**Kick-off: portable positioner for laser cleaning heads**

A state railway is tendering for its maintenance workshops. Its fitters strip rust and paint from heavy steel parts with hand-held laser heads, and their hands tire and leave stripes. It wants a portable two-axis stand that carries the head past the work at an even speed. We plan on 200 a year. Bids are scored on price and on upkeep, so this is a middle-priced product that a depot fitter can repair with hand tools.

What it must do:

- Cover an upright field of 500 x 500 mm. The sweep is powered, up to 40 mm/s. Height is set between passes.
- Tilt the head through 60 degrees about the direction of sweep.
- Carry a 3 kg head by its round 30 mm grip. Its centre of mass lies up to 100 mm off the grip's axis. The grip can't be threaded in endways. The fibre cable may pull with 20 N in any direction.
- Keep the sweep straight within 2 mm, head fitted.
- Stand on a flat patch of steel 200 x 200 mm, at least 20 mm thick and often rusty. It must be fixed and freed by hand, without tools, and stay put if the power fails.
- Weigh no more than 25 kg. Packed, it may be 850 mm high and 800 mm long.
- Run on 110 to 230 V single phase and draw no more than 75 W.
- Switch the laser's two-wire enable line (60 V, 0.1 A, either polarity). A stop control must halt the sweep and open that line, and releasing it must restart nothing. The electrics follow EN 60204-1.
- Work in rust and paint dust.

We have milling, turning, sheet-metal, welding and assembly shops, with outside suppliers for castings, mouldings, profiles, laser cutting, coatings, circuit boards and standard drive parts.

---

**What the loads come to**

The worst place is the head at the far end of the sweep with the lift up. Head and saddle weigh 3.8 kg and hang 0.49 m to one side of the base's middle: 3.8 × 9.81 × 0.49 = 18 N m. With the beam's own weight I estimate 23 N m sideways, and 16 N m forward when the head's centre of mass lies 100 mm further out. The cable's 20 N acts up to 0.93 m from the base's middle and adds up to 19 N m, and can twist the base with 20 × 0.53 = 11 N m.

**Main choices**

| Question | Chosen | Rejected, and why |
|---|---|---|
| Hold on steel | Permanent magnet, switched by a lever | Electromagnet: lets go when power fails. Suction: leaks on rust. Plain magnet: prising off 4.6 kN over the nearer edge, at 46 mm, takes about 280 N at the top and tips the whole stand |
| Height guide | Two 15 mm profile rails screwed to the column | 16 mm round shafts held at their ends: 100 N at mid-height bends one by 0.5 mm over 551 mm |
| Sweep drive | Ball screw, 4 mm lead | Belt on a 40 mm-per-turn pulley: a full motor step is 0.2 mm, against 0.02 mm |
| Beam | Reaches out to one side | Centred: with the lift down, its lower edge is 184 mm from the lever's hub, and the lever sweeps 190 mm |

**A base that lets go on demand**

Two steel yokes stand on soles of 15 x 172 mm. Two magnets lie fixed between them and two in a 40 mm rotor. When both rows agree, the flux passes through the work; when they oppose, it closes inside. The four magnet faces total 4,800 mm² and feed 2,580 mm² in each sole, so 1.5 T there needs only 0.8 T at the magnets. Pull is 1.5² × 5,160 mm² / 2μ₀ = 4.6 kN. I count on 3.9 kN.

- Sideways: 3.9 kN × 86 mm = 335 N m, against 42.
- Forward: 3.9 kN × 46 mm = 179 N m, against 35.
- Twist: at 0.15 friction and about 60 mm radius, 35 N m, against 11.

The lever swings 160 degrees between hardened 10 mm pins. A sprung latch rides over a catch pin and keeps it on. I estimate 15 N m at the lever.

**Height within 850 mm**

The column is 551 mm long: 500 of stroke, a 46 mm slider and a 5 mm buffer. The guide blocks are 56.8 mm long, so they run into pockets in foot and cap instead of lengthening the column. A wing plate passes out through a slot on each side and carries the outer carriage.

A handwheel turns a Tr16 x 4 screw. About 9.8 kg hangs on it: 96 N × 7 mm × tan 14° = 0.17 N m. Its 5.2 degree lead angle is under the friction angle of about 9 degrees, so it holds itself; a lock knob guards against vibration. Full travel takes 125 turns.

**A straight, even sweep**

The beam is a 50 mm wide profile with one rail sunk in it. I take its stiffness as 33,000 mm⁴. Head, saddle and cable pull bend it by 57 N × 447³ / (3 × 69,000 × 33,000) = 0.75 mm at the far end; its own weight adds about 0.1 mm. The head's offset also twists the open profile, which is still to be tested.

40 mm/s on a 4 mm lead is 600 rpm. The NEMA 23 stepper, run on 1.3 A of its 3 A, gives 0.37 N m there: 2π × 0.37 × 0.9 / 0.004 = 520 N. The cable needs 20 N plus seal friction. There is no encoder on the screw, so at 1.3 A a wide margin guards the step count. An angular contact pair locates the screw at the motor and a 698 floats at the far end. Dowels hold both supports in line with the rail. Slot sensors trip 1 mm past the stroke; rubber rings touch at 5 mm.

**Gripping a head from the side**

An acetal sleeve with a 30 mm bore and a 25 mm mouth snaps over the grip, and a band clip closes it. Sleeve and head lie in a split clamp; a pin in a slot stops the tilt at 30 degrees each way. An off-centre head turns with 3 × 9.81 × 0.1 = 2.9 N m. At 0.15 friction on an 18 mm radius that needs 540 N of clamping, or 0.27 N m at each of two M5 knobs.

**Making 200 a year**

| Pieces | Material | Process, and what it asks |
|---|---|---|
| Column, its cover, beam | 6063-T6 | Extruded: 110 m of column and 122 m of beam a year. Rail seats are left 0.5 mm proud and milled |
| Yokes, rotor shoes | S235 | Milled from bar; plated |
| Foot, cap, housing, slider, carriage, bracket, mounts, saddle, clamp | 6061-T6 | Milled from plate or block, mostly in two or three set-ups |
| Wing plate | 6061-T6 | Laser-cut, holes drilled in a jig |
| Base shell, end plates | 304 | Laser-cut; shell bent, bush seats bored |
| Journals, spacers, latch | 303 | Turned or milled |
| Rotor bushes | Phosphor bronze | Turned, seat and bore in one chucking |
| Tilt sleeve | Acetal | Turned from tube, then slotted |
| Control box, flags | DC01 | Laser-cut, box bent; coated |
| Scales, beam cover | 5052-H32 | Laser-cut; scales engraved, cover bent |

Bought: magnets, rails, screws with machined ends, bearings, motor, coupling, 24 V supply, driver, sensors, knobs, handles and sockets.

**Power, stop and cables**

A fused, switched inlet feeds an encapsulated 100 to 240 V supply. The driver takes about 1 A and the panel board 0.07 A at 24 V, so 26 W. The stop button has two contacts: one opens the laser line, the other drops a self-holding relay that feeds the driver. They are rated for 125 V DC at 0.2 A, as a button listed for 24 V alone falls short of the line's 60 V. At 30 V DC they are rated for 1 A, just what the driver takes through one of them, so the lower driver current, see below, must give that contact its margin too. Only the reset key picks it up again.

One nine-pole plug carries motor and sensor wires. Their cable rises in a conduit with a free loop to a junction box on the lift. A post on the arm takes the strap for the fibre cable.

**Assembly and repair**

Yokes, bridge and rotor steel are bolted up before any magnet goes in, so no loose pole piece meets a live magnet. The column and the beam are built as units. To exchange a beam, the fitter frees its leads at the terminal strip, in their glands and on the shelf, then undoes four M5 screws. The lift screw is oiled through two plugged holes in the column's back.

**Check against the brief**

| Target | Verdict |
|---|---|
| 500 x 500 mm field | Met; the grip's axis runs from 287 to 787 mm above the work, and the sweep from 8 mm on one side of the base's middle to 492 mm on the other |
| 40 mm/s | To be tested at the lower current that spares a trapped hand; at 1.3 A there are 520 N, against 20 N of cable pull plus seal friction |
| 60 degree tilt | Met, 30 each way |
| 3 kg head on a 30 mm grip, from the side | Fits; holding by friction to be tested |
| Straight within 2 mm | Beam about 0.9 mm in bending alone; with its twist, guides, column and base, to be tested |
| 200 x 200 mm patch | Met: the base is 155 x 180. The lever, its hub and pins overhang the patch, from 19 mm above it |
| Fixed by hand, holds without power | 3.9 kN is enough by calculation; the pull on clean and on rusty plate is to be tested. The lever's 15 N m asks about 110 N at the middle of its grip, 137 mm out; the torque test must confirm it |
| 25 kg | Planned at 21 kg; my sum by pieces is nearer 23. To be weighed |
| 850 high, 800 long, packed | Met, 764 and 708 with the lift down |
| 110 to 230 V, 75 W | Met, 26 W on the 24 V side; even a supply that wasted half would draw only 52 W |
| Laser line and stop | Missed: the stop button's contacts suit the line's 60 V and 0.1 A, but the single relays fall short, see below; EN 60204-1 to be tested |
| Dust | Sealed bearing pair at the motor and wipers on the guides, but 6 and 7 mm slits stay open; to be tested. The control box's corner seams are open too, with mains parts inside, and must be closed before release |
| Hand-tool repair | Met for beam, handwheel and control box; the magnets are bonded and the bushes pressed in, so the base is exchanged whole |
| Middle price | Not costed |

Weak spots, and what must change:

- Nothing senses that the magnet is on. With a head at the far end and the magnet off, the stand can tip. A switch that the lever closes at "on" must enable the relay, and a tether drawn tight from the column's handle to the work must keep the stand from going over; its anchor, and the switch's place and cable, have to be worked out.
- The hand must hold the lever when the latch is freed. If it slips, some 15 N m throws the lever back, so a damper on the rear journal, free in the other direction, must slow it; its size awaits a torque test.
- The saddle is unguarded and has no stall detection. Against a trapped hand the motor gives 0.55 N m, and the screw 2π × 0.55 × 0.9 / 0.004 = 780 N. The driver's current must come down until a trapped hand isn't injured; thrust and drag have to be measured, and the step count loses margin.
- A single relay cuts the drive, and another the laser line. If one fails closed, releasing the stop button feeds the driver or closes that line again, so two relays with guided contacts, in series and both checked before each reset, must cut the two circuits; their wiring and their room on the panel board have to be worked out.

I haven't put any of these changes, or the closing of the control box's seams, into the model that follows. Each of them protects somebody, so I hold back its release until all are in.

design.py (build123d, millimetres) builds the pieces and their assembly, and ends with product, the parts list, where each made piece names the folder of its shop programs. Its other words: bodies: what moves as one, the first standing still; joins: how the copies of a body hold; joints: a tree, each at 0 in the pose drawn; after: joints that move first; holds_by: the pair that keeps a setting, or hand, or load; stops: copies that meet at the end of a range; couples: gears, screws, belts and cables; springs: their two ends; cables: drawn only; order: each copy with the way it comes from, and how far; show: about six seconds of the product at work; comes_out: pulls right out; carries: the load of its use; yearly: how many are made in a year; spec: the ratings, loads, sizes and flows of such a product; drives: what moves each axis; tools: tool points with their payload; unit: two parts of one bought reducer or screw. Part 1 of 4:

FILE: design.py
"""Laser cleaning positioner: magnet base, hand-cranked lift, motor-driven traverse and head clamp."""

from functools import cache
from math import cos, dist, radians, sin, tan

from build123d import *


# ---------------------------------------------------------------- threads and fits
PITCH = {3: 0.5, 4: 0.7, 5: 0.8, 6: 1, 8: 1.25}
TAP_DRILL = {3: 2.5, 4: 3.3, 5: 4.2, 6: 5, 8: 6.8}
CLEAR = {3: 3.4, 4: 4.5, 5: 5.5, 6: 6.6, 8: 9}
SINK = {3: 6.8, 4: 9.1, 5: 11.3, 6: 13.5}  # for ISO 10642 heads
RELIEF = {3: 3, 5: 4}  # under a thin piece the thread begins this deep, so that its screw stretches over more than a diameter and keeps its preload
LEAD_IN = 0.4
RUN = 0.06  # play of a turned running fit
DOWEL_SLIP, FLOAT = 0.02, 0.4  # play of a dowel in the piece that it locates, and of a part that finds its own place before it is screwed tight
PRESS, RING_PRESS, PIN_PRESS = 0.04, 0.01, 0.02  # of a bush, of a bearing's inner ring and of a dowel

# ---------------------------------------------------------------- magnet base
# The lever turns the rotor's magnets against the fixed ones (off) or with them (on): then 1.5 T in two soles of 15 x 172 hold 4.6 kN on thick steel.
BASE_W, BASE_L, BASE_H = 155, 180, 100
BASE_TOP_W, SHOULDER_Z = 100, 50
SHELL_T, SHELL_R, SKIRT_Z = 2, 2, 1
END_T, END_GAP = 4, 0.5
END_Z = 0.2  # the end plates stay just clear of the work, and steady the machine when the magnet is off
BODY_Y = BASE_L / 2 - END_T
ROTOR_Z, ROTOR_D, AIR_GAP = 32, 40, 0.3  # rotor
MAGNET_T, MAGNET_L = 15, 60
MAGNET_H, FIXED_MAGNET_Z = 20, 63
POLE_GAP = MAGNET_T + 0.2  # room for the glue: yokes and shoes are bolted up first, and the magnets slid in between them
YOKE_X, YOKE_H = 46, 74
SOLE_W, SOLE_RELIEF = 15, 3
YOKE_STEP_X, YOKE_STEP_Z = 26, 60
YOKE_POCKET_L, YOKE_POCKET_Z, YOKE_POCKET_DEEP = 132, 14, 17
STRIP_W, STRIP_T, STRIP_Z = 20, 4, 7.5
BRIDGE_W, BRIDGE_FLOOR = 94, 8
BRIDGE_POCKET, BRIDGE_TONGUE = (82, 124), 1
BRIDGE_TOP = BASE_H - SHELL_T
YOKE_BOLT_X, YOKE_BOLT_Y = 17, 48
YOKE_END_HOLE, BRIDGE_END_HOLE = (38, 11), (16.5, 82)
END_HOLES = [(s * x, z) for x, z in (YOKE_END_HOLE, BRIDGE_END_HOLE) for s in (-1, 1)]
HUB_D, HUB_END = 26, 124
BUSH_D, BUSH_FLANGE_T = 29, 2
JOURNAL_D = HUB_D - PRESS - RUN  # a bush's thin wall closes by its press, and the journal keeps its running play
BUSH_FLANGE_D = ROTOR_D + 2 * AIR_GAP - 0.2  # centres the rotor in the yokes' bore
SHOE_Y = BODY_Y - BUSH_FLANGE_T - 0.4
SHOE_SCREWS, TENON_Y, SHOE_BORE_DEEP = (66, 77), 61, 6.5
TENON_W, SHOE_LIP, SHOE_CHAMFER = 20, 1, 1  # lips on the shoes centre the journals' tenons
TAIL_END = BASE_L / 2 - 0.5
STOP_X, STOP_Z, STOP_D = 38, 24.5, 10
STOP_L, STOP_IN, PIN_HOLE = 50, 14, 12  # hardened dowels, pressed into the yokes through the front plate
STOP_EDGE = 1.5 * STOP_D  # a lug at each end of the yoke gives the pin this much steel from its centre
CATCH_Z, CATCH_L, CATCH_STUD = 53, 14, 10
LEVER_Y, LEVER_ANGLE, LEVER_D = -111, 10, 18
LEVER_BORE, LEVER_L = 10, 174
GRIP_D, GRIP_L = 23, 75
FERRULE_D, FERRULE_L = 20, 8
PLUG_HEAD_D, PLUG_HEAD_T, PLUG_IN = 16, 3, 6
ROD_D, ROD_FROM = 9.5, 28
ROD_TO, LATCH_TRAVEL = LEVER_L + 1, 9
BUTTON_D, BUTTON_T = 21, 6
BUTTON_NECK, BUTTON_STUD = LATCH_TRAVEL + 0.5, 9
LATCH_FROM, LATCH_TO, LATCH_W = 24, 45.5, 17  # its flank overlaps the catch pin by 3.7, and clears it by 1 when pressed
LATCH_T, LATCH_RAMP = 7, (8.5, 15)
LATCH_AT, LATCH_TENON = 36, (7, 13)
LATCH_SEAT, LATCH_FACE = 3, LEVER_D / 2 + 0.3
SPRING_D, SPRING_WIRE = 9, 0.9
SPRING_FREE, SPRING_COILS = 30, 8  # 11 N at rest and 23 N pressed
BASE_HANDLE_PITCH, BASE_HANDLE_H, BASE_HANDLE_Z = 120, 46, 68
WELD_NUT_FLATS, WELD_NUT_H = 11, 5  # DIN 929 M6, inside the shell for the handle
WELD_NUT_HOLE, WELD_NUT_PILOT = 8, (7.9, 0.7)

# ---------------------------------------------------------------- column
FOOT_W, FOOT_L = 96, 176
FOOT_T, FOOT_BOLT = 8, (38, 77)
COLUMN_W, COLUMN_L = 72, 130
COLUMN_H, CORNER_R = 551, 3
COLUMN_Z = BASE_H + FOOT_T
CAP_T, CAP_Z = 10, COLUMN_Z + COLUMN_H
BACK_X, SIDE_Y = -COLUMN_W / 2, COLUMN_L / 2
SLOT_FROM, SLOT_TO = 20, 27
LAND_Y, CHANNEL_Y = 20.5, 58
CHANNEL_DEEP, CHANNEL_FLANK = 4, 3
FLUTE_FROM, FLUTE_TO, FLUTE_DEEP = -13, -4, 1.5
GROOVE_X, GROOVE_W = -21.5, 2.5
COLUMN_WALL, PAD_X, PAD_Y = 4, -23.5, 26  # inside
BOSS_X, BOSS_Y = 5, 53.6
COLUMN_PORTS = [(x, s * 58.5) for x in (-26, 12) for s in (-1, 1)]
COLUMN_DOWELS = [(-27.5, s * 48) for s in (-1, 1)]  # hold foot and cap, and so the lift screw, in line with the rails
DOWEL_D, DOWEL_L, DOWEL_IN = 4, 12, 7
COVER_WALL, COVER_BOSS_Y = 2, 55
COVER_PORTS = [(31.5, s * 59.5) for s in (-1, 1)]
RAIL_W, SEAT_STOCK = 15, 0.5  # the rails' seats are extruded this much proud, and milled
LIFT_RAIL_Y, LIFT_RAIL_L, LIFT_RAIL_PITCH = 36, 560, 60  # EGR15 rail
LIFT_RAIL_FROM = (COLUMN_H - LIFT_RAIL_L) / 2
LIFT_RAIL_HOLES = [COLUMN_H / 2 + (k - 4.5) * LIFT_RAIL_PITCH for k in range(10)]
LIFT_RAIL_H, BEAM_RAIL_H, RAIL_SUNK = 12.5, 10, 4.5
DATUM_Y, DATUM_H, LIFT_SEAT_W = LIFT_RAIL_Y - RAIL_W / 2, 2.5, 17  # each rail is pushed against a milled edge
LIFT_BLOCK_W, LIFT_BLOCK_L = 34, 56.8  # EGH15CA block
LIFT_BLOCK_H, LIFT_BLOCK_UNDER, LIFT_BLOCK_HOLES = 24, 4.5, 26
GUIDE_POCKET_DEEP, GUIDE_POCKET_ROOM, GUIDE_POCKET_R = 5, 1.5, 3.5  # rails and blocks reach into foot and cap
LIFT_SCREW_D, LIFT_LEAD, LIFT_JOURNAL = 16, 4, 10  # Tr16 x 4, whose root is 11.5
TOP_BEARING, FOOT_BEARING = (10, 26, 8, 15.1), (10, 22, 6, 13.8)  # 6000 and 6900: bore, outside, width, inner ring
CAP_LIP = 1.5
CAP_SUNK = {4: (7.5, 4.2), 6: (11, 3.5)}  # counterbores, which leave each screw more than a diameter of the cap to clamp
BEARING_FLOAT = 0.8  # end play of each screw's free bearing in its seat
TOP_BEARING_Z = CAP_Z + CAP_T - CAP_LIP - 2 * TOP_BEARING[2]
HOUSING_W, HOUSING_L, HOUSING_H = 40, 36, 17
HOUSING_BOLT, HOUSING_BORE = (15.5, 13), 20
SPIGOT_D, SPIGOT_H = 31, CAP_T - CAP_LIP - 0.2  # centres the housing in the cap
LOCK_Z, LOCK_STUD = 648, 30
LOCK_COLLAR_D, LOCK_COLLAR_H = 15, 9
WHEEL_Z, WHEEL_D, WHEEL_H = 676, 100, 38
WHEEL_RIM, WHEEL_HUB_D, WHEEL_HUB_H = 24, 36, 24
CRANK_R, CRANK_ANGLE = 36, -106
CRANK_D, CRANK_L = 22, 50
WHEEL_SPACER_D, WHEEL_FLAT, WHEEL_SET_Z = 15, 4, 5
SCALE_T, LIFT_SCALE_X, LIFT_SCALE_W = 0.8, 3.5, 15
LIFT_SCALE_Z, SCALE_MARGIN = 153, 5
TICK_W, TICK_DEEP, TICK_STEP = 0.15, 0.3, 2  # a tick every 2 mm
COLUMN_HANDLE_PITCH, COLUMN_HANDLE_H, COLUMN_HANDLE_Z = 90, 40, 555
HANDLE_W, HANDLE_BAR = 21, 15
HANDLE_FOOT, HANDLE_SEAT = 9, 10
SPARE_HOLES = [(BACK_X + CHANNEL_DEEP, s * LIFT_RAIL_Y, 587) for s in (-1, 1)] + [(BACK_X, 0, 507), (BACK_X, 0, 151)]  # through the middle two the lift screw is oiled
FOOT_BUFFERS, FOOT_BUFFER_H = [(11, s * LIFT_RAIL_Y) for s in (-1, 1)], 5

# ---------------------------------------------------------------- lift carriage and bracket
STROKE, LIFT_SET = 500, 328
LIFT_Z = COLUMN_Z + FOOT_BUFFER_H + LIFT_SET
SLIDER_H = COLUMN_H - FOOT_BUFFER_H - STROKE
SLIDER_X, SLIDER_Y, SLIDER_BOSS_X = PAD_X + LIFT_BLOCK_H, 53, -20
SLIDER_BOSS_Y, SLIDER_EASE = LIFT_RAIL_Y - LIFT_BLOCK_W / 2, 0.3  # the boss bears on one block, and stands clear of the other
SLIDER_WEB, LIFT_BLOCK_Z = (8, 26), 21.5
LIFT_NUT_D, LIFT_NUT_FLANGE, LIFT_NUT_BOLT = 22, (39, 28, 6), (14, 8)
WING_X, WING_T, EAR_Y = 20.5, 6, SIDE_Y + 1
WING_BOLTS = [(s * LIFT_RAIL_Y, z) for s in (-1, 1) for z in (8, SLIDER_H - 8)]
BLOCK_BOLTS = [(s * LIFT_RAIL_Y + k * LIFT_BLOCK_HOLES / 2, LIFT_BLOCK_Z + j * LIFT_BLOCK_HOLES / 2) for s in (-1, 1) for k in (-1, 1) for j in (-1, 1)]
CARRIAGE_L, CARRIAGE_H = 160, 90
CARRIAGE_T, CARRIAGE_WEB = 20, 9.5
CARRIAGE_X = WING_X + WING_T
EAR_BOLT_Y, EAR_BOLT_Z, POINTER_Z = 73, (9, 71), 40
POINTER_T, POINTER_W = 1, 11
POINTER_TIP_X, POINTER_LEG = 9, 13
BRACKET_X, BRACKET_L, BRACKET_T = CARRIAGE_X + CARRIAGE_T, 150, 12
BRACKET_Z, BRACKET_H = 6, 68
BRACKET_BOLTS = [(s * 40, z) for s in (-1, 1) for z in (20, 58)]
SHELF_W, SHELF_T, SHELF_Z = 95, 8, BRACKET_Z + BRACKET_H
SHELF_BOLTS_Y = (-42, 42)
WHEEL_ROOM, WHEEL_NOTCH = WHEEL_D / 2 + 3, (84, 16)  # clear the handwheel at the top of the lift
GUSSET_W, GUSSET_T, GUSSET_Y = 67, 8, 68
GUSSET_NOSE, GUSSET_HEEL = 16, 19
GUSSET_TOP_BOLTS, GUSSET_BACK_BOLTS = (24, 50), (14, 46)
LEAD_D, LEAD_X, LEAD_CLIP_X, LEAD_CLIP_Y = 6, 64, 74, (24, 56)  # two clips hold the motor's lead down on the shelf, 20 under the saddle's flag

# ---------------------------------------------------------------- beam; y counts from the profile's motor end
MOUNT_W, MOUNT_H, MOUNT_T = 56, 70, 10
BEAM_AT = (110, MOUNT_T - BRACKET_L / 2, LIFT_Z + SHELF_Z + SHELF_T)  # with the lift down the motor clears the lever's button by 8 and its grip by 25; with it up the beam clears the crank by 37
BEAM_W, BEAM_L, BEAM_BASE_H = 50, 608, 22.5
BEAM_GROOVE_Z, BEAM_GROOVE_W, BEAM_GROOVE_DEEP = 19.5, 2, 1.5
BEAM_LEDGE = 20
BEAM_WALL_X, BEAM_WALL_T, BEAM_WALL_H = 21, 2, 33.5
BEAM_FLOOR, BEAM_WELL_X, BEAM_WELL_Z = 8, 17, 11
T_SLOT_X, T_SLOT_MOUTH, T_SLOT_LIP = 15, 6, 2  # for M5 T-nuts
T_SLOT_W, T_SLOT_H = 10, 6.5
BEAM_BOLTS = [(s * T_SLOT_X, k * 45) for s in (-1, 1) for k in (-1, 1)]
BEAM_PORTS = [(-21, 10.5), (21, 10.5), (0, 4)]
BEAM_DOWELS = [(s * 20, 15.5) for s in (-1, 1)]  # hold motor mount and end block, and so the ball screw, in line with the rail
BEAM_DOWEL_D, BEAM_DOWEL_L, BEAM_DOWEL_IN = 3, 10, 6.5
HOOD_T, HOOD_R = 1.5, 1.5
HOOD_Z, HOOD_TOP = 39.5, 61
BEAM_SCALE_W, BEAM_SCALE_Z = 11, 44.5
AXIS_Z, BALL_SCREW_D, BALL_LEAD = 42, 12, 4  # SFU1204
BALL_NUT_D, BALL_NUT_L = 22, 35
BALL_FLANGE, BALL_NUT_BOLT = (40, 30, 8), 11.3
SCREW_BEARING, END_BEARING = (8, 22, 7, 12.1), (8, 19, 6, 11.5)  # a sealed 708AC angular contact pair, face to face, and a 698
MOUNT_BODY_L, MOUNT_CHAMBER_W, NOSE_W = 28, 24, 32
MOUNT_BODY_Z, MOUNT_BODY_W = 25, 41  # clear of the profile and of the rail's block: the dowels alone place the mount
NOSE_H, NOSE_LIP = 26, 3
PAIR_Y = MOUNT_BODY_L + NOSE_LIP
PAIR_END = PAIR_Y + 2 * SCREW_BEARING[2]
NOSE_END = PAIR_END - 0.3  # the retainer bears on the outer rings alone, and so preloads the pair
RETAINER_T, RETAINER_BOLT = 2, (12, 9.5)
BEARING_MOUTH, END_RELIEF = 18, 16
MOTOR_W, MOTOR_L, MOTOR_FLANGE = 57, 76, 5  # NEMA 23
MOTOR_BOLT, MOTOR_PILOT, MOTOR_SHAFT = 47.14, 38.1, 6.35  # NEMA 23 face
COUPLING_D, COUPLING_L = 20, 25
COUPLING_Y, SCREW_END_D = -2, 6
END_BLOCK_T = 12
HOOD_BOLTS = [(s * 16.5, y) for s in (-1, 1) for y in (14, BEAM_L + END_BLOCK_T / 2)]
BEAM_RAIL_FROM, BEAM_RAIL_L, BEAM_RAIL_PITCH = 22, 585, 40  # MGN15H
BEAM_BLOCK_H, BEAM_BLOCK_HOLES = 16, 25
BEAM_RAIL_HOLES = [BEAM_RAIL_FROM + 9.5 + k * BEAM_RAIL_PITCH for k in range(15)]
BEAM_BUFFER_D, BEAM_BUFFER_H = 24, 8  # rubber rings round the screw, one on the retainer and one on the nut
LIMIT_PAST, OVERRUN = 1, 5  # the sensors trip, and the buffers touch, this far beyond each end of the stroke
SENSOR_SIZE, SENSOR_SLOT = (14, 6, 24), (5, 11)
SENSOR_Z, SENSOR_HOLE_Z = 9, 16
SENSOR_PLATE, SENSOR_PLATE_BOLT = (1.5, 30, 18), (-16, 16)

# ---------------------------------------------------------------- saddle and head clamp; y counts from the saddle's motor end
SADDLE_W, SADDLE_L, SADDLE_SIDE_T = 70, 60, 8
SADDLE_Z, SADDLE_WING_T = 34, 5
TRAVERSE_ZERO = PAIR_END + RETAINER_T + BEAM_BUFFER_H + OVERRUN + BALL_NUT_L - BALL_FLANGE[2] - SADDLE_L
TRAVERSE_SET = 444
SADDLE_Y = TRAVERSE_ZERO + TRAVERSE_SET
CARRIER_Z, CARRIER_FLOOR = BEAM_FLOOR + BEAM_BLOCK_H, 4.5
CARRIER_FROM, CARRIER_FORK_W = 12, 45  # only the wings run on beside the motor mount
CARRIER_WALL_T, CARRIER_POCKET_W, CARRIER_BLOCK_Y = 7.5, 34, 35.5
SADDLE_BOLTS = [(s * 30.5, y) for s in (-1, 1) for y in (17, SADDLE_L - 17)]
ARM_Z, ARM_T, ARM_REACH = 63, 6, 106
FLAG_T, FLAG_L, FLAG_H = 1.5, 18, 22
FLAG_Y, FLAG_Z = 16, 26
FLAG_BOLT_Z, FLAG_BOLTS_Y = 43.5, (10.5, 21.5)
SENSOR_Y = TRAVERSE_ZERO + STROKE + LIMIT_PAST + FLAG_Y + FLAG_L / 2
POST_FLANGE, POST_NECK = (30, 1.5), (13, 7)
POST_HEAD, POST_BOLT = (17, 11), 11.5
JAW_X, JAW_W, JAW_L = 75, 62, 45
JAW_H, JAW_GAP = 46, 3
JAW_BOLT, KNOB_X = (22, 15), 24
SLEEVE_D, SLEEVE_BORE = 36, 30
SLEEVE_MOUTH, SLEEVE_NOSE = 25, 14  # a band round the nose clamps the sleeve to the head's grip, whether the jaws are tight or not
BAND_W, BAND_T, BAND_Y = 9, 0.7, 31
TILT, TILT_PIN = 30, 4  # degrees each way, and the pin that stops them
TILT_PIN_L, TILT_PIN_OUT = 10, 2.5  # its lower end locates the jaw on the arm
TILT_SLOT_L = 2 * (SLEEVE_D / 2 * sin(radians(TILT)) + TILT_PIN / 2 * cos(radians(TILT)))
KNOB_D, KNOB_H, KNOB_STUD = 22, 16, 35

# ---------------------------------------------------------------- control box; x counts from the column's back, z from the box's underside
BOX_Z, BOX_W, BOX_DEEP = 243, 116, 71
BOX_H, BOX_SLOPE = 187, 38
BOX_T, BOX_R = 1.2, 2
BOX_GAP, BOX_TAB = 0.4, 13
CHASSIS_T, CHASSIS_R, CHASSIS_LIP = 1.5, 1.5, 20
CHASSIS_W = BOX_W - 2 * (BOX_T + BOX_GAP)
CHASSIS_FLOOR = BOX_DEEP - BOX_T - BOX_R - 0.8
BOX_BOLTS = [(s * 12, z) for s in (-1, 1) for z in (23, 165)]
LID_BOLT_Y, LID_TOP_BOLT_X, LID_TAB_BOLT_X = 42, -13, -62.5
PANEL_W, PANEL_H, PANEL_T = 84, 44, 2
PANEL_RIM, PANEL_SUNK = 4, 0.5
WINDOW, KEY_U, KEYS_V = (36, 24), -28, (-10, 0, 10)
KEY_HOLE, DIAL_UV, DIAL_HOLE = 7, (28, 3), 8
DIAL_SHAFT_D, DIAL_SHAFT_TOP, DIAL_FLAT = 6, 21, 1.5  # the EC11's D shaft
DIAL_KNOB_D, DIAL_SET_Z, DIAL_SET_L = 15, 17.5, 5  # a set screw holds the knob on the shaft's flat
BOARD_W, BOARD_H, BOARD_T = 84, 42, 1.6
BOARD_R, BOARD_DEEP = 2, 8
BOARD_BOLT, DISPLAY_PINS_V = (37.5, 17), 14.5
JST = {"XH": (2.5, 2.4, 5.8, 7), "PH": (2, 1.9, 4.5, 6)}  # pitch, length beyond the poles, width, height
HEADERS = {"Power header": ("XH", 5, -16.5, -16), "Driver header": ("XH", 4, -1.5, -16), "Limit header": ("PH", 4, 12, -16), "Laser header": ("XH", 2, 24, -16)}  # series, poles, place; no two are alike
BEAM_SOCKET, LASER_SOCKET = (-41, -25), (-48, 12)
INLET_AT, INLET_CUT = (-22.5, 27), (27.5, 47.5)
BEAM_SOCKET_D, LASER_SOCKET_D = 21, 13  # SP21 and SP13 panel holes
SUPPLY_AT, SUPPLY_SIZE, SUPPLY_STUDS = (27, 94), (33.5, 52, 109), [(-16.5, -49), (16.5, 49)]
DRIVER_AT, DRIVER_SIZE, DRIVER_STUDS = (-40, 88), (56, 21, 92), [(0, -42), (0, 42)]
EARTH_AT, LID_EARTH_AT = (-12, 60), (-50, 50)
STOP_BUTTON_AT, STOP_BUTTON_D = (-48, 112), 16
CONDUIT_D, CONDUIT_X, CONDUIT_Y = 14, -35, 76
CLIP_BOLT_X, CLIP_Z, CLIP_T = -16.5, (290, 415), 1.6

# ---------------------------------------------------------------- junction box on the lift; z counts from the carriage's underside
HANGER_T, HANGER_TOP = 3, 43
HANGER_X, HANGER_REACH = (27, 101), 123
HANGER_BOLT_X, HANGER_BOLTS_Z = 38, (15, 28)
ENTRY_Y, ENTRIES = 109, [(40, 16), (66, 12), (90, 12)]  # conduit, motor lead and sensor leads: x and thread
ENTRY_THREAD_L, ENTRY_NUT_T, ENTRY_H = 12, 5, 22
SENSOR_LEAD_D, SENSOR_LEAD_HOLES = 3, (-2, 2)
JUNCTION_X, JUNCTION_BACK = 61, 93
JUNCTION_W, JUNCTION_H, JUNCTION_DEEP = 98, 64, 35
JUNCTION_WALL, JUNCTION_LID_T, JUNCTION_BOLT = 2.5, 3, (44, 27)
TERMINALS, TERMINAL_PITCH, TERMINAL_SIZE = 9, 8, (16, 14)
TERMINAL_Z, TERMINAL_EAR_T, TERMINAL_BOLT = 6.5, 4, 40

TOP = (Align.CENTER, Align.CENTER, Align.MAX)
BOTTOM = (Align.CENTER, Align.CENTER, Align.MIN)
CUT = Mode.SUBTRACT
FACING = {"+X": Rot(0, 90, 0), "-X": Rot(0, -90, 0), "+Y": Rot(-90, 0, 0), "-Y": Rot(90, 0, 0), "+Z": Rot(0, 0, 0), "-Z": Rot(180, 0, 0)}
SIDES = (-1, 1)


# ================================================================ features
def on(facing, points, frame=Location()):
    """Places on a face that looks that way, each with z out of the face."""
    return [frame * Pos(*p) * FACING[facing] for p in points]


def corners(a, b):
    return [(s * a, k * b) for s in SIDES for k in SIDES]


def mirrored(half):
    """A closed outline from its half, mirrored in the first coordinate."""
    return [*half, *[(-u, v) for u, v in reversed(half) if u]]


def block(x, y, z, mode=Mode.ADD):
    with Locations((min(x), min(y), min(z))):
        Box(abs(x[1] - x[0]), abs(y[1] - y[0]), abs(z[1] - z[0]), align=Align.MIN, mode=mode)


def about(size, middle=0):
    return middle - size / 2, middle + size / 2


def half_section(points):
    with BuildSketch(Plane.XZ) as section:
        Polygon(*points, align=None)
    return section.sketch


@cache
def turned(*points):
    """A solid of revolution about z through (radius, z) points."""
    with BuildPart() as piece:
        revolve(half_section(points), Axis.Z)
    return piece.part


def hole(places, *profile):
    with Locations(*places):
        add(turned((0, 0), *profile, *([(0, profile[-1][1])] if profile[-1][0] else [])), mode=CUT)


def drilled(places, d, deep):
    hole(places, (d / 2, 0), (d / 2, -deep))


def seat(places, d, deep):
    """A fitting bore with its lead-in."""
    hole(places, (d / 2 + LEAD_IN, 0), (d / 2, -LEAD_IN), (d / 2, -deep))


def sunk(places, size, deep):
    hole(places, (SINK[size] / 2, 0), (CLEAR[size] / 2, (CLEAR[size] - SINK[size]) / 2), (CLEAR[size] / 2, -deep))


def tapped(places, size, deep, relieved=False):
    """A blind thread, drilled three pitches deeper; a relieved one begins at the foot of a clearance hole."""
    start = RELIEF[size] if relieved else 0
    mouth = [(CLEAR[size] / 2, 0), (CLEAR[size] / 2, -start)] if relieved else []
    core, end = TAP_DRILL[size] / 2, start + deep
    floor = end + 3 * PITCH[size]
    hole(places, *mouth, (size / 2, -start), (size / 2, -end), (core, -end), (core, -floor), (0, -floor - 0.6 * core))


def dowel_hole(places, d, deep, play=-PIN_PRESS):
    """A reamed blind hole with its lead-in, for a dowel that goes in so deep: pressed, unless it is given play."""
    r, floor = (d + play) / 2, deep + 1
    hole(places, (r + LEAD_IN, 0), (r, -LEAD_IN), (r, -floor), (0, -floor - 0.6 * r))


def rounded(points, radii):
    """A sketch through the points, with a radius at each corner."""
    with BuildSketch() as outline:
        Polygon(*points, align=None)
        for radius in sorted(set(radii) - {0}):
            chosen = [p for p, r in zip(points, radii) if r == radius]
            fillet([v for v in outline.vertices() if any(dist((v.X, v.Y), p) < 1e-4 for p in chosen)], radius)
    return outline.sketch


def prism(plane, outline, start, end, mode=Mode.ADD):
    """Extrudes a sketch drawn on XY along a plane's normal."""
    extrude(plane.offset(start) * outline, end - start, dir=plane.z_dir, mode=mode)


def plate_outline(u, v, radius):
    return rounded([(u[0], v[0]), (u[1], v[0]), (u[1], v[1]), (u[0], v[1])], [radius] * 4)


def inset(a, b, c, by):
    """The corner b of a path that turns left, moved inward."""
    one, two = (Vector(*b) - Vector(*a)).normalized(), (Vector(*c) - Vector(*b)).normalized()
    way = Vector(-one.Y - two.Y, one.X + two.X) / (1 + one.dot(two))
    return b[0] + by * way.X, b[1] + by * way.Y


def inner_path(path, by):
    ends = [(2 * a[0] - b[0], 2 * a[1] - b[1]) for a, b in ((path[0], path[1]), (path[-1], path[-2]))]
    full = [ends[0], *path, ends[1]]
    return [inset(*full[k:k + 3], by) for k in range(len(path))]


def bent_section(path, t, r):
    """Section of a bent sheet whose outer face follows a path that turns left."""
    bends = len(path) - 2
    return rounded([*path, *reversed(inner_path(path, t))], [0, *[r + t] * bends, 0, 0, *[r] * bends, 0])


# ================================================================ magnet base
def make_pole_yoke():
    with BuildPart() as yoke:
        inner, sole = POLE_GAP / 2, YOKE_X - SOLE_W
        section = [(inner, SOLE_RELIEF), (sole, SOLE_RELIEF), (sole, 0), (YOKE_X, 0), (YOKE_X, YOKE_STEP_Z), (YOKE_STEP_X, YOKE_STEP_Z), (YOKE_STEP_X, YOKE_H), (inner, YOKE_H)]
        prism(Plane.XZ, rounded(section, []), -BODY_Y, BODY_Y)
        block((inner, STRIP_W / 2 + 0.1), (-BODY_Y, BODY_Y), about(STRIP_T + 0.2, STRIP_Z), CUT)
        prism(Plane.YZ, plate_outline(about(YOKE_POCKET_L), (YOKE_POCKET_Z, YOKE_H), 10), YOKE_X - YOKE_POCKET_DEEP, YOKE_X, CUT)
        tapped(on("+Z", [(YOKE_BOLT_X, s * YOKE_BOLT_Y, YOKE_H) for s in SIDES]), 8, 14)
        for s, facing in ((-1, "-Y"), (1, "+Y")):
            block((YOKE_X, STOP_X + STOP_EDGE), (s * YOKE_POCKET_L / 2, s * BODY_Y), about(2 * STOP_EDGE, STOP_Z))
            seat(on(facing, [(0, s * BODY_Y, ROTOR_Z)]), ROTOR_D + 2 * AIR_GAP, BODY_Y + 1)
            tapped(on(facing, [(YOKE_END_HOLE[0], s * BODY_Y, YOKE_END_HOLE[1])]), 5, 10, relieved=True)
            tapped(on(facing, [(STOP_X, s * BODY_Y, CATCH_Z)]), 6, CATCH_STUD + 2)
            dowel_hole(on(facing, [(STOP_X, s * BODY_Y, STOP_Z)]), STOP_D, STOP_IN)
    return yoke.part


def make_separator():
    with BuildPart() as strip:
        Box(STRIP_W, 2 * BODY_Y - 1, STRIP_T)
    return strip.part


def make_bridge():
    high = BRIDGE_TOP - YOKE_H
    with BuildPart() as bridge:
        block(about(BRIDGE_W), (-BODY_Y, BODY_Y), (0, high))
        block(about(POLE_GAP), (-BODY_Y, BODY_Y), (-BRIDGE_TONGUE, 0))
        prism(Plane.XY, plate_outline(*map(about, BRIDGE_POCKET), 10), BRIDGE_FLOOR, high, CUT)
        drilled(on("+Z", [(*p, BRIDGE_FLOOR) for p in corners(YOKE_BOLT_X, YOKE_BOLT_Y)]), CLEAR[8], BRIDGE_FLOOR)
        drilled(on("+Z", [(*p, high) for p in corners(*FOOT_BOLT)]), 8, high)
        for s, facing in ((-1, "-Y"), (1, "+Y")):
            tapped(on(facing, [(k * BRIDGE_END_HOLE[0], s * BODY_Y, BRIDGE_END_HOLE[1] - YOKE_H) for k in SIDES]), 5, 10, relieved=True)
    return bridge.part


def make_rotor_shoe():
    inner, outer = SHOE_SCREWS
    with BuildPart() as shoe:
        Cylinder(ROTOR_D / 2, 2 * SHOE_Y, rotation=(90, 0, 0))
        chamfer(shoe.edges().filter_by(GeomType.CIRCLE), SHOE_CHAMFER)
        split(bisect_by=Plane.YZ.offset(POLE_GAP / 2 - SHOE_LIP))
        block((0, POLE_GAP / 2), (-SHOE_Y, SHOE_Y), about(TENON_W + RUN), CUT)
        block((0, POLE_GAP / 2), (-TENON_Y, TENON_Y), about(ROTOR_D), CUT)
        heads = on("+X", [(ROTOR_D / 2, y, 0) for y in (outer, -inner)])
        drilled(heads, 9.5, SHOE_BORE_DEEP)
        drilled(heads, CLEAR[5], ROTOR_D / 2)
        drilled(on("+X", [(ROTOR_D / 2, y, 0) for y in (inner, -outer)]), 5, ROTOR_D / 2)
    return shoe.part


def journal_profile(end):
    r, long = JOURNAL_D / 2, end - TENON_Y
    return [(0, 0), (r, 0), (r, long - 1), (r - 1, long), (0, long)]


def journal(end):
    """A stub along z whose tenon lies between the rotor's shoes and their lips."""
    tenon = (0, BODY_Y - BUSH_FLANGE_T - TENON_Y)
    add(turned(*journal_profile(end)))
    for s in SIDES:
        block((s * POLE_GAP / 2, s * HUB_D), about(HUB_D), tenon, CUT)
        block(about(HUB_D), (s * TENON_W / 2, s * HUB_D), tenon, CUT)
    drilled(on("+X", [(POLE_GAP / 2, 0, y - TENON_Y) for y in SHOE_SCREWS]), CLEAR[5], POLE_GAP)


def make_tail_journal():
    with BuildPart() as stub:
        journal(TAIL_END)
    return stub.part


def make_lever_hub():
    with BuildPart() as hub:
        journal(HUB_END)
        drilled(on("+X", [(HUB_D / 2, 0, -LEVER_Y - TENON_Y)]), LEVER_D, HUB_D)
        drilled(on("+Z", [(0, 0, HUB_END - TENON_Y)]), CLEAR[5], HUB_END + LEVER_Y)
    return hub.part


BUSH_OUTSIDE = [(BUSH_FLANGE_D / 2, -BUSH_FLANGE_T), (BUSH_FLANGE_D / 2, 0), ((BUSH_D + PRESS) / 2, 0), ((BUSH_D + PRESS) / 2, END_T - 0.6), (BUSH_D / 2 - 0.3, END_T)]
BUSH_INSIDE = [(HUB_D / 2 + LEAD_IN, END_T), (HUB_D / 2, END_T - LEAD_IN), (HUB_D / 2, LEAD_IN - BUSH_FLANGE_T), (HUB_D / 2 + LEAD_IN, -BUSH_FLANGE_T)]


def make_rotor_bush():
    with BuildPart() as bush:
        revolve(half_section(BUSH_OUTSIDE + BUSH_INSIDE), Axis.Z)
    return bush.part


SHELL_PATH = mirrored([(BASE_W / 2, SKIRT_Z), (BASE_W / 2, SHOULDER_Z), (BASE_TOP_W / 2, BASE_H)])
SHOULDER = Plane(origin=(-BASE_W / 2, 0, SHOULDER_Z), x_dir=(0, 1, 0), z_dir=(SHOULDER_Z - BASE_H, 0, (BASE_W - BASE_TOP_W) / 2))
BASE_HANDLE_UP = (BASE_HANDLE_Z - SHOULDER_Z) / abs(SHOULDER.y_dir.Z)
BASE_HANDLE = SHOULDER.location * Pos(0, -BASE_HANDLE_UP, 0)


def end_plate_outline():
    path = mirrored([(BASE_W / 2, END_Z), *SHELL_PATH[1:3]])
    return rounded(inner_path(path, SHELL_T + END_GAP), [1, *[SHELL_R] * 4, 1])


def end_plate(pins):
    """Lies on XY, with its inner face at z = 0."""
    prism(Plane.XY, end_plate_outline(), 0, END_T)
    seat(on("-Z", [(0, ROTOR_Z, 0)]), BUSH_D, END_T)
    drilled(on("+Z", [(*p, END_T) for p in END_HOLES]), CLEAR[5], END_T)
    if pins:
        drilled(on("+Z", [(-STOP_X, STOP_Z, END_T), (STOP_X, STOP_Z, END_T), (-STOP_X, CATCH_Z, END_T)]), PIN_HOLE, END_T)


def make_front_plate():
    with BuildPart() as plate:
        end_plate(pins=True)
    return plate.part


def make_rear_plate():
    with BuildPart() as plate:
        end_plate(pins=False)
    return plate.part


CLINCH = {3: (4.2, 6.3, 1.5)}  # hole, body, height


def make_base_shell():
    with BuildPart() as shell:
        prism(Plane.XZ, bent_section(SHELL_PATH, SHELL_T, SHELL_R), -BASE_L / 2, BASE_L / 2)
        drilled(on("+Z", [(*p, BASE_H) for p in corners(*FOOT_BOLT)]), CLEAR[8], SHELL_T)
        drilled(on("+Z", [(s * BASE_HANDLE_PITCH / 2, 0, 0) for s in SIDES], BASE_HANDLE), WELD_NUT_HOLE, SHELL_T)
    return shell.part


def stud_profile(size, long):
    """A threaded end from z = 0 down, with its relief."""
    r, p = size / 2, PITCH[size]
    root = round(r - 0.75 * p, 1)
    return [(0, -long), (root, -long), (r, r - root - long), (r, -2), (root, -2), (root, 0)]


DRIVER_SLOT = (1.5, 1.5)
CATCH_PROFILE = [*stud_profile(6, CATCH_STUD), (STOP_D / 2, 0), (STOP_D / 2, CATCH_L - 1), (STOP_D / 2 - 1, CATCH_L), (0, CATCH_L)]


def make_catch_pin():
    with BuildPart() as pin:
        revolve(half_section(CATCH_PROFILE), Axis.Z)
        block(about(STOP_D), about(DRIVER_SLOT[0]), (CATCH_L - DRIVER_SLOT[1], CATCH_L), CUT)
    return pin.part


# The lever's pieces lie along z, from the hub's axis; +x meets the right stop pin (magnet off), and +y looks at the base.
LEVER_FROM = -HUB_D / 2


LEVER_SEAT = [(LEVER_D / 2 - RUN / 2 - 0.5, LEVER_FROM), (LEVER_D / 2 - RUN / 2, LEVER_FROM + 0.5), (LEVER_D / 2 - RUN / 2, HUB_D / 2 + 1), (LEVER_D / 2, HUB_D / 2 + 1.5)]
LEVER_TIP = [(LEVER_D / 2, LEVER_L - 0.5), (LEVER_D / 2 - 0.5, LEVER_L)]
LATCH_SLOT = (LATCH_AT - LATCH_TRAVEL / 2, LATCH_TRAVEL + LATCH_TENON[1], LATCH_TENON[0] + 0.2)  # middle, length, width


def make_lever():
    with BuildPart() as lever:
        revolve(half_section([(LEVER_BORE / 2, LEVER_FROM), *LEVER_SEAT, *LEVER_TIP, (LEVER_BORE / 2, LEVER_L)]), Axis.Z)
        with BuildSketch(Plane.XZ):
            with Locations((0, LATCH_SLOT[0])):
                SlotOverall(*LATCH_SLOT[1:], rotation=90)
        extrude(amount=-LEVER_D, mode=CUT)
        drilled(on("-Y", [(0, -LEVER_D / 2, 0)]), CLEAR[5], LEVER_D / 2)
    return lever.part


PLUG_R = LEVER_BORE / 2 - 0.15
LEVER_PLUG_PROFILE = [(0, LEVER_FROM - PLUG_HEAD_T), (PLUG_HEAD_D / 2 - 1, LEVER_FROM - PLUG_HEAD_T), (PLUG_HEAD_D / 2, LEVER_FROM - PLUG_HEAD_T + 1), (PLUG_HEAD_D / 2, LEVER_FROM),
                      (PLUG_R, LEVER_FROM), (PLUG_R, PLUG_IN - LEAD_IN), (PLUG_R - LEAD_IN, PLUG_IN), (0, PLUG_IN)]


def make_lever_plug():
    with BuildPart() as plug:
        revolve(half_section(LEVER_PLUG_PROFILE), Axis.Z)
        drilled(on("+Y", [(0, LEVER_BORE / 2, 0)]), 5, LEVER_BORE)
    return plug.part


def make_push_rod():
    with BuildPart() as rod:
        with Locations((0, 0, ROD_FROM)):
            Cylinder(ROD_D / 2, ROD_TO - ROD_FROM, align=BOTTOM)
        chamfer(rod.edges().filter_by(GeomType.CIRCLE), LEAD_IN)
        block(about(ROD_D), (LATCH_SEAT, ROD_D), about(LATCH_TENON[1] + 0.4, LATCH_AT), CUT)
        drilled(on("+Y", [(0, LATCH_SEAT, LATCH_AT)]), 4, ROD_D)
        tapped(on("+Z", [(0, 0, ROD_TO)]), 5, BUTTON_STUD + 2)
    return rod.part


BUTTON_PROFILE = [*stud_profile(5, BUTTON_STUD), (ROD_D / 2, 0), (ROD_D / 2, BUTTON_NECK - 1), (BUTTON_D / 2 - 1, BUTTON_NECK + 1), (BUTTON_D / 2, BUTTON_NECK + 2),
                  (BUTTON_D / 2, BUTTON_NECK + BUTTON_T - 3), (BUTTON_D / 2 - 1.5, BUTTON_NECK + BUTTON_T - 1.2), (BUTTON_D / 4, BUTTON_NECK + BUTTON_T), (0, BUTTON_NECK + BUTTON_T)]


def make_push_button():
    with BuildPart() as button:
        revolve(half_section(BUTTON_PROFILE), Axis.Z)
    return button.part


def make_latch():  # its ramp rides over the catch pin, and its flank then holds the lever at "on"
    half = LATCH_W / 2
    with BuildPart() as latch:
        outline = [(-half, LATCH_FROM), (half, LATCH_FROM), (half, LATCH_TO), (LATCH_RAMP[1] - half, LATCH_TO), (-half, LATCH_TO - LATCH_RAMP[0])]
        prism(Plane.XZ, rounded(outline, [2, 2, 0.5, 2, 2]), -LATCH_FACE, -LATCH_FACE - LATCH_T)
        with BuildSketch(Plane.XZ.offset(-LATCH_FACE)):
            with Locations((0, LATCH_AT)):
                SlotOverall(LATCH_TENON[1], LATCH_TENON[0], rotation=90)
        extrude(amount=LATCH_FACE - LATCH_SEAT)
        sunk(on("+Y", [(0, LATCH_FACE + LATCH_T, LATCH_AT)]), 4, LATCH_FACE + LATCH_T)
    return latch.part


def make_latch_spring():
    return make_ring(SPRING_D - 2 * SPRING_WIRE, SPRING_D, ROD_FROM - PLUG_IN)


# ================================================================ column
def column_back(groove):
    """The outside of the column from the middle of its back to the end of the flute on its +y side, with the radii."""
    floor, flute = BACK_X + CHANNEL_DEEP, SIDE_Y - FLUTE_DEEP
    back = [((BACK_X, LAND_Y), 3), ((floor, LAND_Y + CHANNEL_FLANK), 3.5), ((floor, CHANNEL_Y - CHANNEL_FLANK), 3.5), ((BACK_X, CHANNEL_Y), 3), ((BACK_X, SIDE_Y), CORNER_R)]
    notch = [((GROOVE_X - GROOVE_W / 2, SIDE_Y), 0.5), ((GROOVE_X - GROOVE_W / 2, flute), 0.5), ((GROOVE_X + GROOVE_W / 2, flute), 0.5), ((GROOVE_X + GROOVE_W / 2, SIDE_Y), 0.5)]
    side = [((FLUTE_FROM, SIDE_Y), 1), ((FLUTE_FROM + FLUTE_DEEP, flute), 3.5), ((FLUTE_TO - FLUTE_DEEP, flute), 3.5), ((FLUTE_TO, SIDE_Y), 1)]
    return back + (notch if groove else []) + side


def both_sides(half):
    whole = half + [((x, -y), r) for (x, y), r in reversed(half)]
    return rounded(*zip(*reversed(whole)))


def column_section():
    """As extruded."""
    inner, sunk_y = SIDE_Y - COLUMN_WALL - 0.5, SIDE_Y - SCALE_T
    pad, rib, rib_y = PAD_X + SEAT_STOCK, PAD_X + DATUM_H, DATUM_Y + SEAT_STOCK
    left, right = LIFT_SCALE_X - 0.3, LIFT_SCALE_X + LIFT_SCALE_W + 0.3
    return both_sides(column_back(True) + [
        ((left, SIDE_Y), 0), ((left, sunk_y), 0), ((right, sunk_y), 0), ((right, SIDE_Y), 0), ((SLOT_FROM, SIDE_Y), 0.5), ((SLOT_FROM, BOSS_Y), 1), ((BOSS_X, BOSS_Y), 1), ((BOSS_X, inner), 2),
        ((PAD_X + 4, inner), 2), ((PAD_X + 4, BOSS_Y), 1), ((pad, BOSS_Y), 0.5), ((pad, rib_y), 0.4), ((rib, rib_y), 0.4), ((rib, PAD_Y), 0.5), ((PAD_X, PAD_Y), 1),
        ((BACK_X + COLUMN_WALL, LAND_Y - 3), 3)])


def make_column():
    floor = BACK_X + CHANNEL_DEEP
    with BuildPart() as column:
        extrude(column_section(), COLUMN_H, dir=(0, 0, 1))
        for s in SIDES:
            block((PAD_X, PAD_X + DATUM_H), (s * DATUM_Y, s * (DATUM_Y + LIFT_SEAT_W)), (0, COLUMN_H), CUT)
        for z, facing in ((COLUMN_H, "+Z"), (0, "-Z")):
            tapped(on(facing, [(*p, z) for p in COLUMN_PORTS]), 6, 16)
            dowel_hole(on(facing, [(*p, z) for p in COLUMN_DOWELS]), DOWEL_D, DOWEL_IN)
        tapped(on("+X", [(PAD_X, s * LIFT_RAIL_Y, z) for s in SIDES for z in LIFT_RAIL_HOLES]), 3, 5.3)
        drilled(on("-X", [(floor, s * COLUMN_HANDLE_PITCH / 2, COLUMN_HANDLE_Z - COLUMN_Z) for s in SIDES]), 6, PAD_X + SEAT_STOCK - floor)
        drilled(on("-X", [(x, y, z - COLUMN_Z) for x, y, z in SPARE_HOLES]), 4, PAD_X - floor)
        drilled(on("-X", [(BACK_X, y, BOX_Z + z - COLUMN_Z) for y, z in BOX_BOLTS]), 4, COLUMN_WALL)
        drilled(on("-X", [(BACK_X, 0, LOCK_Z - COLUMN_Z)]), CLEAR[6], COLUMN_WALL)
        drilled(on("+Y", [(CLIP_BOLT_X, SIDE_Y, z - COLUMN_Z) for z in CLIP_Z]), 4, SIDE_Y - BOSS_Y)
    return column.part


def column_cover_section():
    front = COLUMN_W / 2
    return both_sides([((front - COVER_WALL, COVER_BOSS_Y), 2), ((SLOT_TO, COVER_BOSS_Y), 1), ((SLOT_TO, SIDE_Y), 0.5), ((front, SIDE_Y), CORNER_R)])


def make_column_cover():
    with BuildPart() as cover:
        extrude(column_cover_section(), COLUMN_H, dir=(0, 0, 1))
        tapped(on("+Z", [(*p, COLUMN_H) for p in COVER_PORTS]), 4, 10)
        tapped(on("-Z", [(*p, 0) for p in COVER_PORTS]), 4, 10)
    return cover.part


def guide_pocket(side):
    """Clears the end of a rail and its block."""
    rail, runner = (about(wide + 2 * GUIDE_POCKET_ROOM, side * LIFT_RAIL_Y) for wide in (RAIL_W, LIFT_BLOCK_W))
    back, step, front = PAD_X - GUIDE_POCKET_ROOM, PAD_X + LIFT_BLOCK_UNDER - GUIDE_POCKET_ROOM, SLIDER_X + GUIDE_POCKET_ROOM
    points = [(back, rail[0]), (step, rail[0]), (step, runner[0]), (front, runner[0]), (front, runner[1]), (step, runner[1]), (step, rail[1]), (back, rail[1])]
    return rounded(points, [GUIDE_POCKET_R, 0, *[GUIDE_POCKET_R] * 4, 0, GUIDE_POCKET_R])


def make_foot():
    with BuildPart() as foot:
        extrude(plate_outline(about(FOOT_W), about(FOOT_L), 3), FOOT_T)
        drilled(on("+Z", [(*p, FOOT_T) for p in corners(*FOOT_BOLT)]), CLEAR[8], FOOT_T)
        seat(on("+Z", [(0, 0, FOOT_T)]), FOOT_BEARING[1], FOOT_BEARING[2] + BEARING_FLOAT)
        drilled(on("+Z", [(0, 0, FOOT_T)]), HOUSING_BORE, FOOT_T)
        seat(on("+Z", [(*p, FOOT_T) for p in COLUMN_DOWELS]), DOWEL_D + DOWEL_SLIP, FOOT_T)
        for s in SIDES:
            prism(Plane.XY, guide_pocket(s), FOOT_T - GUIDE_POCKET_DEEP, FOOT_T, CUT)
        sunk(on("-Z", [(*p, 0) for p in COLUMN_PORTS]), 6, FOOT_T)
        sunk(on("-Z", [(*p, 0) for p in COVER_PORTS]), 4, FOOT_T)
    return foot.part


def make_cap():
    with BuildPart() as cap:
        extrude(both_sides(column_back(False) + [((COLUMN_W / 2, SIDE_Y), CORNER_R)]), CAP_T, dir=(0, 0, 1))
        seat(on("-Z", [(0, 0, 0)]), SPIGOT_D, CAP_T - CAP_LIP)
        drilled(on("+Z", [(0, 0, CAP_T)]), HOUSING_BORE, CAP_T)
        seat(on("-Z", COLUMN_DOWELS), DOWEL_D + DOWEL_SLIP, CAP_T)
        for s in SIDES:
            prism(Plane.XY, guide_pocket(s), 0, GUIDE_POCKET_DEEP, CUT)
        for size, points in ((6, COLUMN_PORTS), (4, COVER_PORTS), (4, corners(*HOUSING_BOLT))):
            places = on("+Z", [(*p, CAP_T) for p in points])
            drilled(places, CLEAR[size], CAP_T)
            drilled(places, *CAP_SUNK[size])
    return cap.part


def make_bearing_housing():
    with BuildPart() as housing:
        extrude(plate_outline(about(HOUSING_W), about(HOUSING_L), 3), -HOUSING_H)
        Cylinder((SPIGOT_D - RUN) / 2, SPIGOT_H, align=BOTTOM)
        seat([Pos(0, 0, SPIGOT_H)], TOP_BEARING[1], CAP_Z + SPIGOT_H - TOP_BEARING_Z)
        drilled([Location()], HOUSING_BORE, HOUSING_H)
        drilled(on("+Z", corners(*HOUSING_BOLT)), 4, HOUSING_H)
        drilled(on("-X", [(-HOUSING_W / 2, 0, LOCK_Z - CAP_Z)]), 5, HOUSING_W / 2)
    return housing.part


def spacer_profile(bore, d, high):
    return [(bore / 2, 0), (d / 2 - 0.3, 0), (d / 2, 0.3), (d / 2, high - 0.3), (d / 2 - 0.3, high), (bore / 2, high)]


WHEEL_SPACER = (LIFT_JOURNAL + 0.2, WHEEL_SPACER_D, WHEEL_Z - CAP_Z - CAP_T + CAP_LIP)
LOCK_COLLAR = (LIFT_JOURNAL + 0.1, LOCK_COLLAR_D, LOCK_COLLAR_H)
SCREW_SPACER = (SCREW_BEARING[0] + 0.2, SCREW_BEARING[3] - 0.9, NOSE_LIP + 0.5)


def make_wheel_spacer():
    with BuildPart() as spacer:
        revolve(half_section(spacer_profile(*WHEEL_SPACER)), Axis.Z)
    return spacer.part


def make_lock_collar():  # the lock knob bears on it; the wheel's nut clamps it with the inner rings
    with BuildPart() as collar:
        revolve(half_section(spacer_profile(*LOCK_COLLAR)), Axis.Z)
    return collar.part


def ticks(wide):
    """Place and length of each tick on a strip of this width."""
    return [(at, (wide - 4) * (1 if at % 50 == 0 else 0.75 if at % 10 == 0 else 0.4)) for at in range(0, STROKE + 1, TICK_STEP)]

LIFT_SCALE = (LIFT_SCALE_W, -SCALE_MARGIN, STROKE + SCALE_MARGIN)
BEAM_SCALE = (BEAM_SCALE_W, 2 - TRAVERSE_ZERO, BEAM_L + END_BLOCK_T - 2 - TRAVERSE_ZERO)
TICK_EDGE = 1


def scale_strip(wide, start, end):
    block((start, end), (0, wide), (0, SCALE_T))
    with BuildSketch(Plane.XY.offset(SCALE_T), mode=Mode.PRIVATE) as marks:
        add([Pos(at, TICK_EDGE + long / 2) * Face.make_rect(TICK_W, long) for at, long in ticks(wide)])
    extrude(marks.sketch, -TICK_DEEP, mode=CUT)


def make_lift_scale():
    with BuildPart() as strip:
        scale_strip(*LIFT_SCALE)
    return strip.part


def make_beam_scale():
    with BuildPart() as strip:
        scale_strip(*BEAM_SCALE)
    return strip.part


# ================================================================ lift carriage and bracket; z counts from the carriage's underside
def make_slider():
    low, high = SLIDER_WEB
    waist = SLIDER_BOSS_Y + SLIDER_EASE
    with BuildPart() as slider:
        half = [(waist, low), (waist, 0), (SLIDER_Y, 0), (SLIDER_Y, SLIDER_H), (waist, SLIDER_H), (waist, high)]
        prism(Plane.YZ, rounded(mirrored(half), [4.5, 0, 0, 0, 0, 4.5] * 2), SLIDER_X, WING_X)
        block((SLIDER_BOSS_X, SLIDER_X), (-SLIDER_BOSS_Y, SLIDER_BOSS_Y - SLIDER_EASE), SLIDER_WEB)
        seat(on("-Z", [(0, 0, low)]), LIFT_NUT_D, high - low)
        drilled(on("-Z", [(*p, low) for p in corners(*LIFT_NUT_BOLT)]), 4, high - low)
        drilled(on("+X", [(WING_X, *p) for p in BLOCK_BOLTS]), CLEAR[4], WING_X - SLIDER_X)
        tapped(on("+X", [(WING_X, *p) for p in WING_BOLTS]), 5, 12)
    return slider.part


def wing_outline():
    half = [(CARRIAGE_L / 2, 0), (CARRIAGE_L / 2, CARRIAGE_H), (EAR_Y, CARRIAGE_H), (EAR_Y, SLIDER_H - 0.5)]
    return rounded(mirrored(half), [1] * 8)


def make_wing_plate():
    """Lies on XY, with the face that meets the slider at z = 0."""
    with BuildPart() as wing:
        extrude(wing_outline(), WING_T)
        drilled(on("+Z", [(*p, WING_T) for p in BLOCK_BOLTS]), CLEAR[4], WING_T)
        drilled(on("+Z", [(*p, WING_T) for p in WING_BOLTS + [(s * EAR_BOLT_Y, POINTER_Z) for s in SIDES]]), CLEAR[5], WING_T)
        sunk(on("-Z", [(s * EAR_BOLT_Y, z, 0) for s in SIDES for z in EAR_BOLT_Z]), 5, WING_T)
    return wing.part


def make_carriage_plate():
    with BuildPart() as plate:
        block((0, CARRIAGE_T), about(CARRIAGE_L), (0, CARRIAGE_H))
        block((0, CARRIAGE_T - CARRIAGE_WEB), (-EAR_Y, EAR_Y), (0, CARRIAGE_H), CUT)
        prism(Plane.YZ, plate_outline(about(WHEEL_NOTCH[0]), about(2 * WHEEL_NOTCH[1], CARRIAGE_H), 10), 0, CARRIAGE_T, CUT)
        tapped(on("-X", [(0, s * EAR_BOLT_Y, z) for s in SIDES for z in (*EAR_BOLT_Z, POINTER_Z)]), 5, 12)
        drilled(on("+X", [(CARRIAGE_T, *p) for p in BRACKET_BOLTS]), 6, CARRIAGE_WEB)
        tapped(on("+Y", [(HANGER_BOLT_X - CARRIAGE_X, CARRIAGE_L / 2, z) for z in HANGER_BOLTS_Z]), 4, 8.5)
    return plate.part


POINTER_PATH = [(WING_X, -EAR_Y - POINTER_LEG), (WING_X, -EAR_Y), (POINTER_TIP_X, -EAR_Y)]
POINTER_TIP = 5


def make_pointer():
    with BuildPart() as pointer:
        prism(Plane.XY, bent_section(POINTER_PATH, POINTER_T, POINTER_T), -POINTER_W / 2, POINTER_W / 2)
        for s in SIDES:
            prism(Plane.XZ, rounded([(POINTER_TIP_X, s * 0.5), (POINTER_TIP_X + POINTER_TIP, s * POINTER_W / 2), (POINTER_TIP_X, s * POINTER_W / 2)], []), EAR_Y, EAR_Y + POINTER_T, CUT)
        drilled(on("+X", [(WING_X, -EAR_BOLT_Y, 0)]), CLEAR[5], POINTER_T)
    return pointer.part


def make_bracket_plate():
    with BuildPart() as plate:
        block((0, BRACKET_T), about(BRACKET_L), (0, BRACKET_H))
        drilled(on("+X", [(BRACKET_T, y, z - BRACKET_Z) for y, z in BRACKET_BOLTS]), CLEAR[6], BRACKET_T)
        sunk(on("-X", [(0, s * GUSSET_Y, z) for s in SIDES for z in GUSSET_BACK_BOLTS]), 4, BRACKET_T)
        tapped(on("+Z", [(BRACKET_T / 2, y, BRACKET_H) for y in SHELF_BOLTS_Y]), 4, 9)
    return plate.part


SHELF_SCREWS = [(BRACKET_T / 2, y) for y in SHELF_BOLTS_Y] + [(BRACKET_T + x, s * GUSSET_Y) for s in SIDES for x in GUSSET_TOP_BOLTS]


def make_shelf():
    with BuildPart() as shelf:
        extrude(plate_outline((0, SHELF_W), about(BRACKET_L), 1), SHELF_T)
        drilled(on("+Z", [(-BRACKET_X, 0, SHELF_T)]), 2 * WHEEL_ROOM, SHELF_T)
        sunk(on("+Z", [(*p, SHELF_T) for p in SHELF_SCREWS]), 4, SHELF_T)
        drilled(on("+Z", [(BEAM_AT[0] - BRACKET_X + x, y, SHELF_T) for x, y in BEAM_BOLTS]), CLEAR[5], SHELF_T)
        drilled(on("+Z", [(LEAD_CLIP_X - BRACKET_X, y, SHELF_T) for y in LEAD_CLIP_Y]), 4, SHELF_T)
    return shelf.part


def make_gusset():
    with BuildPart() as gusset:
        outline = rounded([(0, 0), (GUSSET_HEEL, 0), (GUSSET_W, BRACKET_H - GUSSET_NOSE), (GUSSET_W, BRACKET_H), (0, BRACKET_H)], [0, 3, 3])
        prism(Plane.XZ, outline, -GUSSET_T / 2, GUSSET_T / 2)
        tapped(on("+Z", [(x, 0, BRACKET_H) for x in GUSSET_TOP_BOLTS]), 4, 9)
        tapped(on("-X", [(0, 0, z) for z in GUSSET_BACK_BOLTS]), 4, 9)
    return gusset.part


HANGER_PATH = [(HANGER_REACH, HANGER_TOP), (CARRIAGE_L / 2, HANGER_TOP), (CARRIAGE_L / 2, HANGER_BOLTS_Z[0] - 7)]


def make_conduit_hanger():  # the junction box hangs under it by its fitting and glands
    with BuildPart() as hanger:
        prism(Plane.YZ, bent_section(HANGER_PATH, HANGER_T, HANGER_T), *HANGER_X)
        drilled(on("-Y", [(HANGER_BOLT_X, CARRIAGE_L / 2, z) for z in HANGER_BOLTS_Z]), CLEAR[4], HANGER_T)
        for x, d in ENTRIES:
            drilled(on("+Z", [(x, ENTRY_Y, HANGER_TOP)]), d + 0.5, HANGER_T)
    return hanger.part
